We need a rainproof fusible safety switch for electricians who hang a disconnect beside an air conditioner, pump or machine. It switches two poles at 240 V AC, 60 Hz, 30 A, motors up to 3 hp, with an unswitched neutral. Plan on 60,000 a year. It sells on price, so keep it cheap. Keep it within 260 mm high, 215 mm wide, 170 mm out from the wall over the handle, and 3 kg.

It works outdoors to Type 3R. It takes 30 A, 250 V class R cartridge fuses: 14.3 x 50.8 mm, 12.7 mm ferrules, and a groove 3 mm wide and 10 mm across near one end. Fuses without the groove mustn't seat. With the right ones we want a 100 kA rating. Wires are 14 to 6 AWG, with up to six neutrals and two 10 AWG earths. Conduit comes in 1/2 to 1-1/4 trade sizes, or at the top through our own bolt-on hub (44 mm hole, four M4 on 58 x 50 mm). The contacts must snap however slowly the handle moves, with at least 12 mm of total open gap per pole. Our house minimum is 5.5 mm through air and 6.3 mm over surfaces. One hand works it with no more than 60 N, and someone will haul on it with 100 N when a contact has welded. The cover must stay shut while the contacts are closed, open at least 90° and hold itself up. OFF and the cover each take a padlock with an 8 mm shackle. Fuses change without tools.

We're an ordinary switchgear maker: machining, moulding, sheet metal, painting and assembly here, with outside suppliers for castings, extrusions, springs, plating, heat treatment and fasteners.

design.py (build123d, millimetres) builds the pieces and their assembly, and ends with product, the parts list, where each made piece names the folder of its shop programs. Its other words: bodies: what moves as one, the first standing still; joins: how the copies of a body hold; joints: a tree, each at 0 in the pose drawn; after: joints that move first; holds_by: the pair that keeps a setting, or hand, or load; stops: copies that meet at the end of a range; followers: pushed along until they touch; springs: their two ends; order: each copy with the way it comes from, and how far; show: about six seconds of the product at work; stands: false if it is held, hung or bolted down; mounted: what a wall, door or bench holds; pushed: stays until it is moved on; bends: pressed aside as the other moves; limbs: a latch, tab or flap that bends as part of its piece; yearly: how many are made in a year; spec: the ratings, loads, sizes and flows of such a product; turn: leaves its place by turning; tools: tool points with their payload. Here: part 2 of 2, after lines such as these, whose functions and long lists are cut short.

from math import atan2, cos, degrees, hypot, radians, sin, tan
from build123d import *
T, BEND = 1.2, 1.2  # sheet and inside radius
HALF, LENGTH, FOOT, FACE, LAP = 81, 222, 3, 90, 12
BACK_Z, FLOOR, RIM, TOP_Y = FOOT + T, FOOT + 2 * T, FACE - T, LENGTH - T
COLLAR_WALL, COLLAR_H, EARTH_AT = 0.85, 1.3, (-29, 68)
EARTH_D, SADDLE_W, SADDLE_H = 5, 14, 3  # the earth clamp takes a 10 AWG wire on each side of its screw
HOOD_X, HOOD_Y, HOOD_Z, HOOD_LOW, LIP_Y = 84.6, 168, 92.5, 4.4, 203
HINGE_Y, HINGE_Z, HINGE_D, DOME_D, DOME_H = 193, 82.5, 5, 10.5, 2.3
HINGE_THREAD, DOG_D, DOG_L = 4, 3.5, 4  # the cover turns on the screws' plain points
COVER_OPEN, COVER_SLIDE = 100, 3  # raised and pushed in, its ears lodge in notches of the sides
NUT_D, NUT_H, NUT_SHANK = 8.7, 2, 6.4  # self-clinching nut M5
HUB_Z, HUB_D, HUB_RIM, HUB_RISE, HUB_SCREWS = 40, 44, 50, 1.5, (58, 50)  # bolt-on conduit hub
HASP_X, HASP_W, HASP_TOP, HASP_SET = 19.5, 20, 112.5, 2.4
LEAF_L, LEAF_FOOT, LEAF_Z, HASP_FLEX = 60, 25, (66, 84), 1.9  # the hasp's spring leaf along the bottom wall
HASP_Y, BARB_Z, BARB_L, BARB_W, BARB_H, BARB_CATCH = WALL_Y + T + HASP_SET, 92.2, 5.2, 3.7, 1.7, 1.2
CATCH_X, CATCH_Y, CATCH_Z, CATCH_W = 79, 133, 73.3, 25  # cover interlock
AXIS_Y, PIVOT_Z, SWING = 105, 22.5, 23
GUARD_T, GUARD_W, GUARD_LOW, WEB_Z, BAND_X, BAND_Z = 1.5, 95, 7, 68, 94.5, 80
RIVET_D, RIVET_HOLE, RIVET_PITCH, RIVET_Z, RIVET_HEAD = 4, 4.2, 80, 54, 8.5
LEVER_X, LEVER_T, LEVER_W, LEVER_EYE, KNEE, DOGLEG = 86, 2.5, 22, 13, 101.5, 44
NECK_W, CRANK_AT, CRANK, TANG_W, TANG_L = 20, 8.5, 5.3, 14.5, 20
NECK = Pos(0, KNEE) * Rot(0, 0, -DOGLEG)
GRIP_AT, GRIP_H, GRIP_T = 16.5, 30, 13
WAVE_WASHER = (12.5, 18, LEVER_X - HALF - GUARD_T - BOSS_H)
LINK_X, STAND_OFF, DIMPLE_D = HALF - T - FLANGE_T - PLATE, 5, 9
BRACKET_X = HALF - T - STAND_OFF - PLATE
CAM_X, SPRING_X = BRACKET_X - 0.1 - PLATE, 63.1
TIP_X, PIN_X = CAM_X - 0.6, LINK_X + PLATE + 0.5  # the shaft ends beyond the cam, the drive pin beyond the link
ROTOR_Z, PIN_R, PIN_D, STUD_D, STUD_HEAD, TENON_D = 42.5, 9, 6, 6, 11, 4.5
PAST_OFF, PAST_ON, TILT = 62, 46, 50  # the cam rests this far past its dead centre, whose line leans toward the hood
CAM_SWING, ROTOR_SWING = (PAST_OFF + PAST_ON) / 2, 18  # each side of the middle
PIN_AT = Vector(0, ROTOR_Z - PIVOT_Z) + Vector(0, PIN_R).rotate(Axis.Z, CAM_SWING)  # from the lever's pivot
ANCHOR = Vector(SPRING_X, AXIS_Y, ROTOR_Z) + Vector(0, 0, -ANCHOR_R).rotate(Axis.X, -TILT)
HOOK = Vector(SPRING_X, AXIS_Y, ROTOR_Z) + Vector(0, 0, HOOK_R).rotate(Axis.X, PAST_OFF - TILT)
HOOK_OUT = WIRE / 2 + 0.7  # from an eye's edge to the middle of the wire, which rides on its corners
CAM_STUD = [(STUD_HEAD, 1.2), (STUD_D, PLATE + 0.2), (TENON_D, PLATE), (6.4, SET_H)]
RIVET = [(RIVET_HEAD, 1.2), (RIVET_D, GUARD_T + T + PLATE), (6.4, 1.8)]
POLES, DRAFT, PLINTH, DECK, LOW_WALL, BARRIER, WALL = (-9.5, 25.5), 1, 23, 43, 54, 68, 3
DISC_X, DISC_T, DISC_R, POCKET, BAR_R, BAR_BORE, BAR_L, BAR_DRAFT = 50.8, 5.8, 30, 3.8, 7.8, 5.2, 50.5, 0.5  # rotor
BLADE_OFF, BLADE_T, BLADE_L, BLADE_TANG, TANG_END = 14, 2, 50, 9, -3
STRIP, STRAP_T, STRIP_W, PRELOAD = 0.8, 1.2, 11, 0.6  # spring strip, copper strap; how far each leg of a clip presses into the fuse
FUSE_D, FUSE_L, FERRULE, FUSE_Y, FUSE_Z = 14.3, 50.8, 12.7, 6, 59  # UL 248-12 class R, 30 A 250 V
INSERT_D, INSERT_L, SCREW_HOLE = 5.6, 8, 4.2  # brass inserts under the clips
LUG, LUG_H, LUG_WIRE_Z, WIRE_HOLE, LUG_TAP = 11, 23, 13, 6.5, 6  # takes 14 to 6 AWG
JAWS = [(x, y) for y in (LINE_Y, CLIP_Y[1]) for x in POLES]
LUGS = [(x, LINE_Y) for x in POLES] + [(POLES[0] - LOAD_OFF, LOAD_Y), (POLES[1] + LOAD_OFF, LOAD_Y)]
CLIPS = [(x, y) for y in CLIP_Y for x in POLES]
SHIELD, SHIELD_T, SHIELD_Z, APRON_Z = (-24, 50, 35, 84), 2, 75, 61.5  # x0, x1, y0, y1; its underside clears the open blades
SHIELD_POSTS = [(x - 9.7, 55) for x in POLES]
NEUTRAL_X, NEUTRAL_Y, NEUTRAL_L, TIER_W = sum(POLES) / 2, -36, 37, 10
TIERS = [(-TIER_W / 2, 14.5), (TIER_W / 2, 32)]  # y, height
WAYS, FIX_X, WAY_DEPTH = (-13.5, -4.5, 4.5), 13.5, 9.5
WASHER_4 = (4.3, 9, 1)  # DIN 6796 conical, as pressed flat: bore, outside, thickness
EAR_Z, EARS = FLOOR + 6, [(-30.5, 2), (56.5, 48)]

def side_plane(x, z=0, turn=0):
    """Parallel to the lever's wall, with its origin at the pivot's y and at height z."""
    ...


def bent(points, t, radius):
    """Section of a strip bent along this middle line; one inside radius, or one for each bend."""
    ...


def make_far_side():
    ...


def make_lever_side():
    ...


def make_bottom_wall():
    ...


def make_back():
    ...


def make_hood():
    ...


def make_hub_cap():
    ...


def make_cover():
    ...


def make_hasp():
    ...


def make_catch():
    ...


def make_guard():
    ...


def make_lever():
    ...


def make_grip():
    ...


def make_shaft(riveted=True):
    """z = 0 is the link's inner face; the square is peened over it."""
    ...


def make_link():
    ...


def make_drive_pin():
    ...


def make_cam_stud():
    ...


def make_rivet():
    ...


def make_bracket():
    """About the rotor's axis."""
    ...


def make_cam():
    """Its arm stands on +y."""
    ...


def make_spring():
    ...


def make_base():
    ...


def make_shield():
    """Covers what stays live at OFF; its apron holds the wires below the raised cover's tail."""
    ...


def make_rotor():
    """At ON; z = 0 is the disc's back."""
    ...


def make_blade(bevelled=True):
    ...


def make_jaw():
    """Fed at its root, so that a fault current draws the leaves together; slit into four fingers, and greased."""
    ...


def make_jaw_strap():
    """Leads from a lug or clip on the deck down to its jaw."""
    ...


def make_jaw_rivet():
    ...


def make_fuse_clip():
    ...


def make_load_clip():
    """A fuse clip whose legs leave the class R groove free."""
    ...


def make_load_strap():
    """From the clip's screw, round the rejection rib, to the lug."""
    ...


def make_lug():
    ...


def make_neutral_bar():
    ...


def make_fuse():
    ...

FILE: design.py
def make_screw(d, length, head, high):
    """Pan head with a cross recess."""
    with BuildPart() as screw:
        Cylinder(head / 2, high, align=(Align.CENTER, Align.CENTER, Align.MIN))
        fillet(screw.edges().sort_by(Axis.Z)[-1], high / 2)
        Cylinder(d / 2, length, align=(Align.CENTER, Align.CENTER, Align.MAX))
        with Locations((0, 0, high)), PolarLocations(0, 2, angular_range=180):
            Box(d, 0.9, high, mode=Mode.SUBTRACT)
    return screw.part


def make_hex_screw(d, length, flats):
    """Slotted hexagon washer head."""
    with BuildPart() as screw:
        with BuildSketch():
            RegularPolygon(flats / 2, 6, major_radius=False)
        extrude(amount=0.85 * d)
        Cylinder(0.66 * flats, 0.8, align=(Align.CENTER, Align.CENTER, Align.MIN))
        Cylinder(d / 2, length, align=(Align.CENTER, Align.CENTER, Align.MAX))
        with Locations((0, 0, 0.85 * d)):
            Box(1.1, 2 * flats, 2.4, mode=Mode.SUBTRACT)
    return screw.part


def make_hinge_screw():
    with BuildPart() as screw:
        add(make_hex_screw(HINGE_D, HINGE_THREAD, 8))
        Cylinder(DOG_D / 2, HINGE_THREAD + DOG_L, align=(Align.CENTER, Align.CENTER, Align.MAX))
    return screw.part


def make_earth_clamp():
    w, top = (SADDLE_W - 1) / 2, SADDLE_H - 0.5
    with BuildPart() as clamp:
        with BuildSketch(Plane.XZ):
            add(bent([(-w, 0), (-w, top), (w, top), (w, 0)], 1, 1))
        extrude(amount=5, both=True)
        Hole(EARTH_D / 2 + 0.15)
    return clamp.part


def make_wire_screw():
    with BuildPart() as screw:
        Cylinder(3, 10, align=(Align.CENTER, Align.CENTER, Align.MIN))
        for end, size in ((0, 1), (-1, 0.5)):
            chamfer(screw.edges().sort_by(Axis.Z)[end], size)
        with Locations((0, 0, 10)):
            Box(1, 6, 4, rotation=(0, 0, 60), mode=Mode.SUBTRACT)
    return screw.part


def make_hinge_nut():
    with BuildPart() as nut:
        Cylinder(NUT_D / 2, NUT_H, align=(Align.CENTER, Align.CENTER, Align.MIN))
        Cylinder(NUT_SHANK / 2, 0.9, align=(Align.CENTER, Align.CENTER, Align.MAX))
        Hole(HINGE_D / 2)
    return nut.part


def make_washer(bore, outside, t):
    with BuildPart() as washer:
        Cylinder(outside / 2, t, align=(Align.CENTER, Align.CENTER, Align.MIN))
        Hole(bore / 2)
    return washer.part


if __name__ == "__main__":
    unit, hub = Pos(0, AXIS_Y, 0), Pos(0, LENGTH, HUB_Z) * Rot(-90, 0, 0)
    neutral = unit * Pos(NEUTRAL_X, NEUTRAL_Y, PLINTH)
    lever_at, link_at = side_plane(LEVER_X, PIVOT_Z, SWING).location, side_plane(LINK_X, PIVOT_Z, SWING).location
    rivet, blade, jaw, clip, strap = make_rivet(), make_blade(), make_jaw(), make_fuse_clip(), make_load_strap()
    lug, fuse, wire_screw, hinge_screw = make_lug(), make_fuse(), make_wire_screw(), make_hinge_screw()
    jaw_strap, jaw_rivet, load_clip = make_jaw_strap(), make_jaw_rivet(), make_load_clip()
    m4x6, m4x10 = make_screw(4, 6, 8, 3.1), make_screw(4, 10, 8, 3.1)
    shield_screw = make_screw(3.5, 13, 6.6, 2.9)
    hinge_nut, washer, insert = make_hinge_nut(), make_washer(*WASHER_4), make_washer(4, INSERT_D, INSERT_L)
    assembly = Compound(children=[
        Location() * make_back(),  # Back-1
        Location() * make_lever_side(),  # Lever side-1
        Location() * make_far_side(),  # Far side-1
        Location() * make_bottom_wall(),  # Bottom wall-1
        Location() * make_hood(),  # Hood-1
        Pos(HASP_X, 0, 0) * make_hasp(),  # Hasp-1
        hub * make_hub_cap(),  # Hub cap-1
        *[hub * place * Pos(0, 0, T) * m4x6 for place in GridLocations(*HUB_SCREWS, 2, 2)],  # Cap screw
        Location() * make_cover(),  # Cover-1
        Pos(CATCH_X, CATCH_Y, 0) * make_catch(),  # Catch-1
        *[Pos(s * (HOOD_X + DOME_H), HINGE_Y, HINGE_Z) * Rot(0, 90 * s, 0) * hinge_screw for s in (1, -1)],  # Hinge screw
        *[Pos(s * (HOOD_X + DOME_H - T), HINGE_Y, HINGE_Z) * Rot(0, -90 * s, 0) * hinge_nut for s in (1, -1)],  # Hinge nut
        Location() * make_guard(),  # Guard-1
        *[Pos(HALF + GUARD_T + RIVET[0][1], AXIS_Y + s * RIVET_PITCH / 2, RIVET_Z) * Rot(0, -90, 0) * rivet for s in (-1, 1)],  # Rivet
        lever_at * make_lever(),  # Lever-1
        lever_at * NECK * Pos(0, GRIP_AT, CRANK + LEVER_T / 2) * make_grip(),  # Grip-1
        lever_at * Pos(0, 0, LEVER_T) * make_hex_screw(5, 6, 8),  # Lever screw-1
        lever_at * Pos(0, 0, -WAVE_WASHER[2]) * make_washer(*WAVE_WASHER),  # Wave washer-1
        link_at * make_shaft(),  # Shaft-1
        link_at * make_link(),  # Link-1
        side_plane(PIN_X, PIVOT_Z).location * Pos(PIN_AT) * Rot(180, 0, 0) * make_drive_pin(),  # Drive pin-1
        side_plane(BRACKET_X, ROTOR_Z).location * make_bracket(),  # Bracket-1
        side_plane(CAM_X, ROTOR_Z, PAST_OFF - TILT).location * make_cam(),  # Cam-1
        side_plane(BRACKET_X - CAM_STUD[0][1] - CAM_STUD[1][1], ROTOR_Z).location * make_cam_stud(),  # Cam stud-1
        Plane(ANCHOR, (HOOK - ANCHOR).cross(Vector(1, 0, 0)), HOOK - ANCHOR).location * Pos(0, 0, -HOOK_OUT) * make_spring(),  # Spring-1
        unit * make_base(),  # Base-1
        unit * make_shield(),  # Shield-1
        *[unit * Pos(x, y, SHIELD_Z + SHIELD_T) * shield_screw for x, y in SHIELD_POSTS],  # Shield screw
        *[unit * Pos(x, y, EAR_Z) * washer for x, y in EARS],  # Base washer
        *[unit * Pos(x, y, EAR_Z + WASHER_4[2]) * m4x10 for x, y in EARS],  # Base screw
        side_plane(DISC_X, ROTOR_Z, 2 * ROTOR_SWING).location * make_rotor(),  # Rotor-1
        *[side_plane(x + BLADE_OFF - BLADE_T / 2, ROTOR_Z, 2 * ROTOR_SWING).location * blade for x in POLES],  # Blade
        *[unit * Pos(x, y, DECK) * jaw_strap for x, y in JAWS],  # Jaw strap
        *[unit * Pos(x + BLADE_OFF, y, PLINTH + STRAP_T) * jaw for x, y in JAWS],  # Jaw
        *[unit * Pos(x + BLADE_OFF, y, PLINTH + STRAP_T + STRIP) * jaw_rivet for x, y in JAWS],  # Jaw rivet
        unit * Pos(*CLIPS[0], DECK + STRAP_T) * Rot(0, 180, 0) * strap,  # Load strap-1
        unit * Pos(*CLIPS[1], DECK) * strap,  # Load strap-2
        *[unit * Pos(x, y, DECK + STRAP_T) * load_clip for x, y in CLIPS[:2]],  # Load clip
        *[unit * Pos(x, y, DECK + STRAP_T) * clip for x, y in CLIPS[2:]],  # Fuse clip
        *[unit * Pos(x, y, DECK - INSERT_L) * insert for x, y in CLIPS],  # Clip insert
        *[unit * Pos(x, y, DECK + STRAP_T + STRIP) * washer for x, y in CLIPS],  # Clip washer
        *[unit * Pos(x, y, DECK + STRAP_T + STRIP + WASHER_4[2]) * m4x10 for x, y in CLIPS],  # Clip screw
        *[unit * Pos(x, FUSE_Y, FUSE_Z) * Rot(90, 0, 0) * fuse for x in POLES],  # Fuse
        *[unit * Pos(x, y, DECK + STRAP_T) * lug for x, y in LUGS],  # Lug
        *[unit * Pos(x, y, DECK - WALL - WASHER_4[2]) * washer for x, y in LUGS],  # Lug washer
        *[unit * Pos(x, y, DECK - WALL - WASHER_4[2]) * Rot(180, 0, 0) * m4x10 for x, y in LUGS],  # Lug screw
        *[unit * Pos(x, y, DECK + STRAP_T + LUG_WIRE_Z + 2) * wire_screw for x, y in LUGS],  # Wire screw
        neutral * make_neutral_bar(),  # Neutral bar-1
        neutral * Pos(FIX_X, *TIERS[1]) * make_screw(3.5, 45, 6.6, 2.9),  # Neutral screw-1
        *[neutral * Pos(x, y, height - WAY_DEPTH + 2) * wire_screw for x in WAYS for y, height in TIERS],  # Wire screw
        Pos(*EARTH_AT, FLOOR) * make_earth_clamp(),  # Earth washer-1
        Pos(*EARTH_AT, FLOOR + SADDLE_H) * make_screw(EARTH_D, 8, 9.5, 3.7),  # Earth screw-1
    ])


def made(name, material, finish, **more):
    return {name: {"folder": name.lower().replace(" ", "_"), "material": material, "finish": finish, **more}}


def bought_screw(name, d, pitch, start, end):
    return {"bought": name, "material": "steel", "finish": YELLOW,
            "threads": [{"male": True, "d": d, "pitch": pitch, "from": [0, 0, start], "to": [0, 0, end]}]}


def copies(name, count):
    return [f"{name}-{k + 1}" for k in range(count)]


def put(what, way=None, travel=30):
    step = {"put": [what] if isinstance(what, str) else what}
    return {**step, "from": way, "travel": travel} if way else step


SHEET, CASED, HEADED, BRONZE = "galvanised steel DX51D", "case-hardening steel 16MnCr5", "cold-heading steel C10C", "phosphor bronze"
STRONG = "structural steel S355"
GREY, YELLOW, BLACK, TIN = "#85898a paint", "#c6b57c zinc steel", "#161414 plastic", "tin"
UP, DOWN, OUT, IN, ABOVE, BELOW = [0, 0, 1], [0, 0, -1], [1, 0, 0], [-1, 0, 0], [0, 1, 0], [0, -1, 0]
HINGE, PIVOT, AXLE = [0, HINGE_Y, HINGE_Z], [HALF, AXIS_Y, PIVOT_Z], [CAM_X, AXIS_Y, ROTOR_Z]

product = {
    "name": "Fusible safety switch, 30 A 240 V, two poles, rainproof",
    "yearly": 60000,
    "pieces": {
        **made("Back", SHEET, GREY), **made("Lever side", SHEET, GREY), **made("Far side", SHEET, GREY),
        **made("Bottom wall", SHEET, GREY), **made("Hood", SHEET, GREY), **made("Hasp", STRONG, GREY),
        **made("Hub cap", SHEET, GREY), **made("Cover", SHEET, GREY), **made("Catch", SHEET, GREY),
        **made("Guard", SHEET, GREY), **made("Lever", STRONG, GREY), **made("Grip", "PP", BLACK),
        **made("Rivet", HEADED, YELLOW, set=True), **made("Shaft", HEADED, YELLOW, set=True),
        **made("Drive pin", HEADED, YELLOW, set=True), **made("Cam stud", HEADED, YELLOW, set=True),
        **made("Link", STRONG, YELLOW), **made("Bracket", STRONG, YELLOW), **made("Cam", CASED, YELLOW),
        **made("Spring", "spring steel", "blackened steel"),
        **made("Base", "BMC", BLACK), **made("Rotor", "PBT-GF30 V0", BLACK), **made("Shield", "PBT-GF30 V0", BLACK),
        **made("Blade", "copper ETP", "copper"), **made("Load strap", "copper ETP", TIN), **made("Jaw strap", "copper ETP", TIN),
        **made("Jaw", BRONZE, TIN, flexible=True), **made("Fuse clip", BRONZE, TIN, flexible=True),
        **made("Load clip", BRONZE, TIN, flexible=True),
        **made("Lug", "aluminium 6101-T6", TIN), **made("Neutral bar", "aluminium 6101-T6", TIN),
        # a sand-filled fibre tube with copper ferrules
        "Fuse": {"bought": "cartridge fuse 14x51, class RK5, 30 A 250 V", "material": "copper", "finish": "copper", "grams": 18},
        "Hinge screw": bought_screw("hexagon washer head screw M5x8 with dog point and locking patch", HINGE_D, 0.8, 0, -HINGE_THREAD),
        "Hinge nut": {"bought": "CLINCH M5"},
        "Lever screw": bought_screw("hexagon washer head screw M5x6 with locking patch", 5, 0.8, 0, -6),
        "Wire screw": bought_screw("slotted set screw ISO 4766 M6x10", 6, 1, 10, 0),
        "Cap screw": {"bought": "ISO7045 M4x6", "finish": YELLOW},
        "Base screw": {"bought": "ISO7045 M4x10", "finish": YELLOW},
        "Lug screw": {"bought": "ISO7045 M4x10"},
        **{name: {"bought": "conical spring washer DIN 6796 M4", "material": "spring steel", "finish": "zinc steel"}
           for name in ("Lug washer", "Base washer", "Clip washer")},
        "Clip screw": {"bought": "ISO7045 M4x10"},
        "Clip insert": {"bought": "knurled press-in insert for thermosets M4x8", "material": "brass", "finish": "brass",
                        "threads": [{"male": False, "d": 4, "pitch": 0.7, "from": [0, 0, INSERT_L], "to": [0, 0, 0]}]},
        "Jaw rivet": {"bought": "RIVET 2.5x2", "material": "copper", "finish": "copper"},
        "Neutral screw": {"bought": "TAPPING 3.5x45"},
        "Shield screw": {"bought": "TAPPING 3.5x13"},
        "Earth screw": {"bought": "ISO7045 M5x8", "finish": "green paint"},
        "Earth washer": {"bought": "two-wire terminal saddle clamp M5", "material": "steel", "finish": "zinc steel"},
        "Wave washer": {"bought": "wave washer 12.5 x 18 x 0.3, free height 1.5", "material": "stainless spring steel 301", "finish": "stainless steel"},
    },
    "bodies": {"box": ["Back-1"], "cover": ["Cover-1", "Catch-1"], "cam": ["Cam-1", "Drive pin-1"], "rotor": ["Rotor-1", *copies("Blade", 2)],
               "lever": ["Lever-1", "Grip-1", "Lever screw-1", "Shaft-1", "Link-1"]},
    "joins": [
        # spot welds
        *[[wall, "Back-1", "weld"] for wall in ("Lever side-1", "Far side-1", "Bottom wall-1", "Hood-1")],
        *[[end, side, "weld"] for end in ("Bottom wall-1", "Hood-1") for side in ("Lever side-1", "Far side-1")],
        ["Hasp-1", "Bottom wall-1", "weld"], ["Catch-1", "Cover-1", "weld"],
        *[[rivet, "Bracket-1", "stake"] for rivet in copies("Rivet", 2)],
        ["Shaft-1", "Link-1", "stake"], ["Drive pin-1", "Cam-1", "stake"], ["Cam stud-1", "Bracket-1", "stake"],
        *[[nut, "Hood-1", "press"] for nut in copies("Hinge nut", 2)],
        ["Grip-1", "Lever-1", "press"], *[[blade, "Rotor-1", "press"] for blade in copies("Blade", 2)],
        *[[insert, "Base-1", "press"] for insert in copies("Clip insert", 4)],
        *[[f"Fuse-{k}", f"{clip}-{k}", "clamp"] for k in (1, 2) for clip in ("Fuse clip", "Load clip")],
    ],
    "joints": [
        {"name": "cover", "type": "turn-slide", "on": "box", "moves": "cover", "at": HINGE, "about": IN, "axis": Vector(ABOVE).rotate(Axis.X, -COVER_OPEN),
         "range": {"turn": [0, COVER_OPEN], "slide": [0, COVER_SLIDE]}, "after": {"latch": HASP_FLEX, "cover.turn": COVER_OPEN},
         "holds_by": ["Cover-1", "Lever side-1"]},
        {"name": "lever", "type": "hinge", "on": "box", "moves": "lever", "at": PIVOT, "axis": IN, "range": [0, 2 * SWING],
         "holds_by": ["Wave washer-1", "Lever-1"]},  # within its free play only: the spring past centre holds ON and OFF
        {"name": "cam", "type": "hinge", "on": "box", "moves": "cam", "at": AXLE, "axis": IN, "range": [0, 2 * CAM_SWING]},
        {"name": "rotor", "type": "hinge", "on": "box", "moves": "rotor", "at": AXLE, "axis": IN, "range": [0, 2 * ROTOR_SWING]},
    ],
    "limbs": [{"name": "latch", "of": "Hasp-1", "box": [[-LEAF_L, 0, 0], [HASP_W, 10, HASP_TOP + 1]],
               "at": [HASP_X - LEAF_L, HASP_Y + T / 2, sum(LEAF_Z) / 2], "axis": DOWN, "range": [0, HASP_FLEX]}],
    "stops": [{"joint": "cover.turn", "at": 0, "between": ["Cover-1", "Bottom wall-1"]},
              {"joint": "cover.turn", "at": COVER_OPEN, "between": ["Cover-1", "Lever side-1"]},
              *[{"joint": "cover.slide", "at": at, "between": ["Cover-1", "Hinge screw-1"]} for at in (0, COVER_SLIDE)],
              *[{"joint": "lever", "at": at, "between": ["Lever-1", "Guard-1"]} for at in (0, 2 * SWING)],
              *[{"joint": "cam", "at": at, "between": ["Cam-1", "Shaft-1"]} for at in (0, 2 * CAM_SWING)],
              *[{"joint": "rotor", "at": at, "between": ["Rotor-1", "Base-1"]} for at in (0, 2 * ROTOR_SWING)]],
    # the link pushes the cam past its dead centre; the spring then throws cam and rotor ahead of it on greased pivots
    "followers": [{"joint": "cam", "between": ["Drive pin-1", "Link-1"], "pushed": True},
                  {"joint": "rotor", "between": ["Rotor-1", "Cam-1"], "pushed": True}],
    "bends": [[jaw, f"Blade-{k % 2 + 1}"] for k, jaw in enumerate(copies("Jaw", 4))],
    "springs": [{"copy": "Spring-1", "from": ["box", ANCHOR], "to": ["cam", HOOK]}],
    "order": [
        put("Back-1"), *[{"put": [side], "path": [[0, 0, -1], [x, 0, 0]]} for side, x in (("Lever side-1", 30), ("Far side-1", -30))],
        {"group": "end", "steps": [put("Bottom wall-1"), put("Hasp-1", ABOVE)]}, put("@end", BELOW),
        {"group": "top", "steps": [put("Hood-1"), put("Hinge nut-1", IN), put("Hinge nut-2", OUT)]}, put("@top", ABOVE, 70),
        {"group": "crank", "steps": [put("Link-1"), put("Shaft-1", OUT)]},
        {"put": ["@crank"], "path": [[-30, 0, 0], [0, 0, 100]]},
        {"group": "toggle", "steps": [put("Cam-1"), put("Drive pin-1", OUT), put("Bracket-1", OUT), put("Cam stud-1", IN), put("Spring-1", IN)]},
        {"put": ["@toggle"], "path": [[-30, 0, 0], [0, 0, 100]]},
        put("Guard-1", OUT), put(copies("Rivet", 2), OUT), put("Wave washer-1", OUT),
        {"group": "handle", "steps": [put("Lever-1"), put("Grip-1", Vector(UP).rotate(Axis.X, SWING - DOGLEG))]},
        {"put": ["@handle"], "path": [[2.5, 0, 0], [0, 0, 120]]}, put("Lever screw-1", OUT),
        *[{"group": f"contact {k}", "steps": [put(f"Jaw strap-{k}"), put(f"Jaw-{k}", UP), put(f"Jaw rivet-{k}", DOWN)]} for k in range(1, 5)],
        {"group": "switch", "steps": [
            put("Base-1"), put(copies("Clip insert", 4), UP, 50), *[put(f"@contact {k}", UP, 50) for k in range(1, 5)],
            put("Rotor-1", OUT, 70), put(copies("Blade", 2), Vector(ABOVE).rotate(Axis.X, 2 * ROTOR_SWING), 70),
            put(copies("Load strap", 2), UP, 50), put(copies("Fuse clip", 2) + copies("Load clip", 2) + copies("Lug", 4), UP),
            put(copies("Clip washer", 4), UP), put(copies("Clip screw", 4), UP, 50),
            put(copies("Lug washer", 4), DOWN, 50), put(copies("Lug screw", 4), DOWN, 60),
            put("Neutral bar-1", UP, 50), put("Neutral screw-1", UP, 60), put(copies("Wire screw", 10), UP, 50),
            put("Shield-1", UP, 50), put(copies("Shield screw", 2), UP, 60)]},
        {"put": ["@switch"], "path": [[-8, 0, 0], [0, 0, 110]]}, put(copies("Base washer", 2), UP, 100), put(copies("Base screw", 2), UP, 100),
        put("Earth washer-1", UP, 100), put("Earth screw-1", UP, 100), put(copies("Fuse", 2), UP, 60),
        {"group": "door", "steps": [put("Cover-1"), put("Catch-1", DOWN)]},
        {**put("@door", UP, 60), "turn": {"at": HINGE, "axis": IN, "angle": 90}},
        put("Hinge screw-1", OUT), put("Hinge screw-2", IN), put("Hub cap-1", ABOVE), put(copies("Cap screw", 4), ABOVE),
    ],
    "show": [{"move": {"latch": HASP_FLEX}, "seconds": 0.3}, {"move": {"cover.turn": COVER_OPEN}, "seconds": 1.1},
             {"move": {"cover.slide": COVER_SLIDE}, "seconds": 0.2},
             {"move": {"lever": 2 * SWING}, "seconds": 1.3}, {"move": {"lever": 0}, "seconds": 1.2},
             {"move": {"cover.slide": 0}, "seconds": 0.2}, {"move": {"cover.turn": 0}, "seconds": 1}, {"move": {"latch": 0}, "seconds": 0.2},
             {"move": {"lever": 2 * SWING}, "seconds": 0.8}],
    "stands": False, "mounted": ["Back-1"],
    "spec": {"volts": 240, "amps": 30, "hz": 60, "ka": 100, "watts_lost": 10, "cooling": "natural air", "ip": 24, "grams": 2500,
             "mates": [["Fuse clip-1", "holder 14x51"], ["Fuse clip-2", "holder 14x51"], ["Fuse-1", "fuse 14x51"]],
             "swap": {"pull": UP, "grip": "Fuse-1", "release": "cover.turn", "live": False, "tools": False},
             "work": [{"drive": "lever", "by": "hand", "out": "rotor", "travel": 2 * ROTOR_SWING - 1, "newtons": 700}]},
}
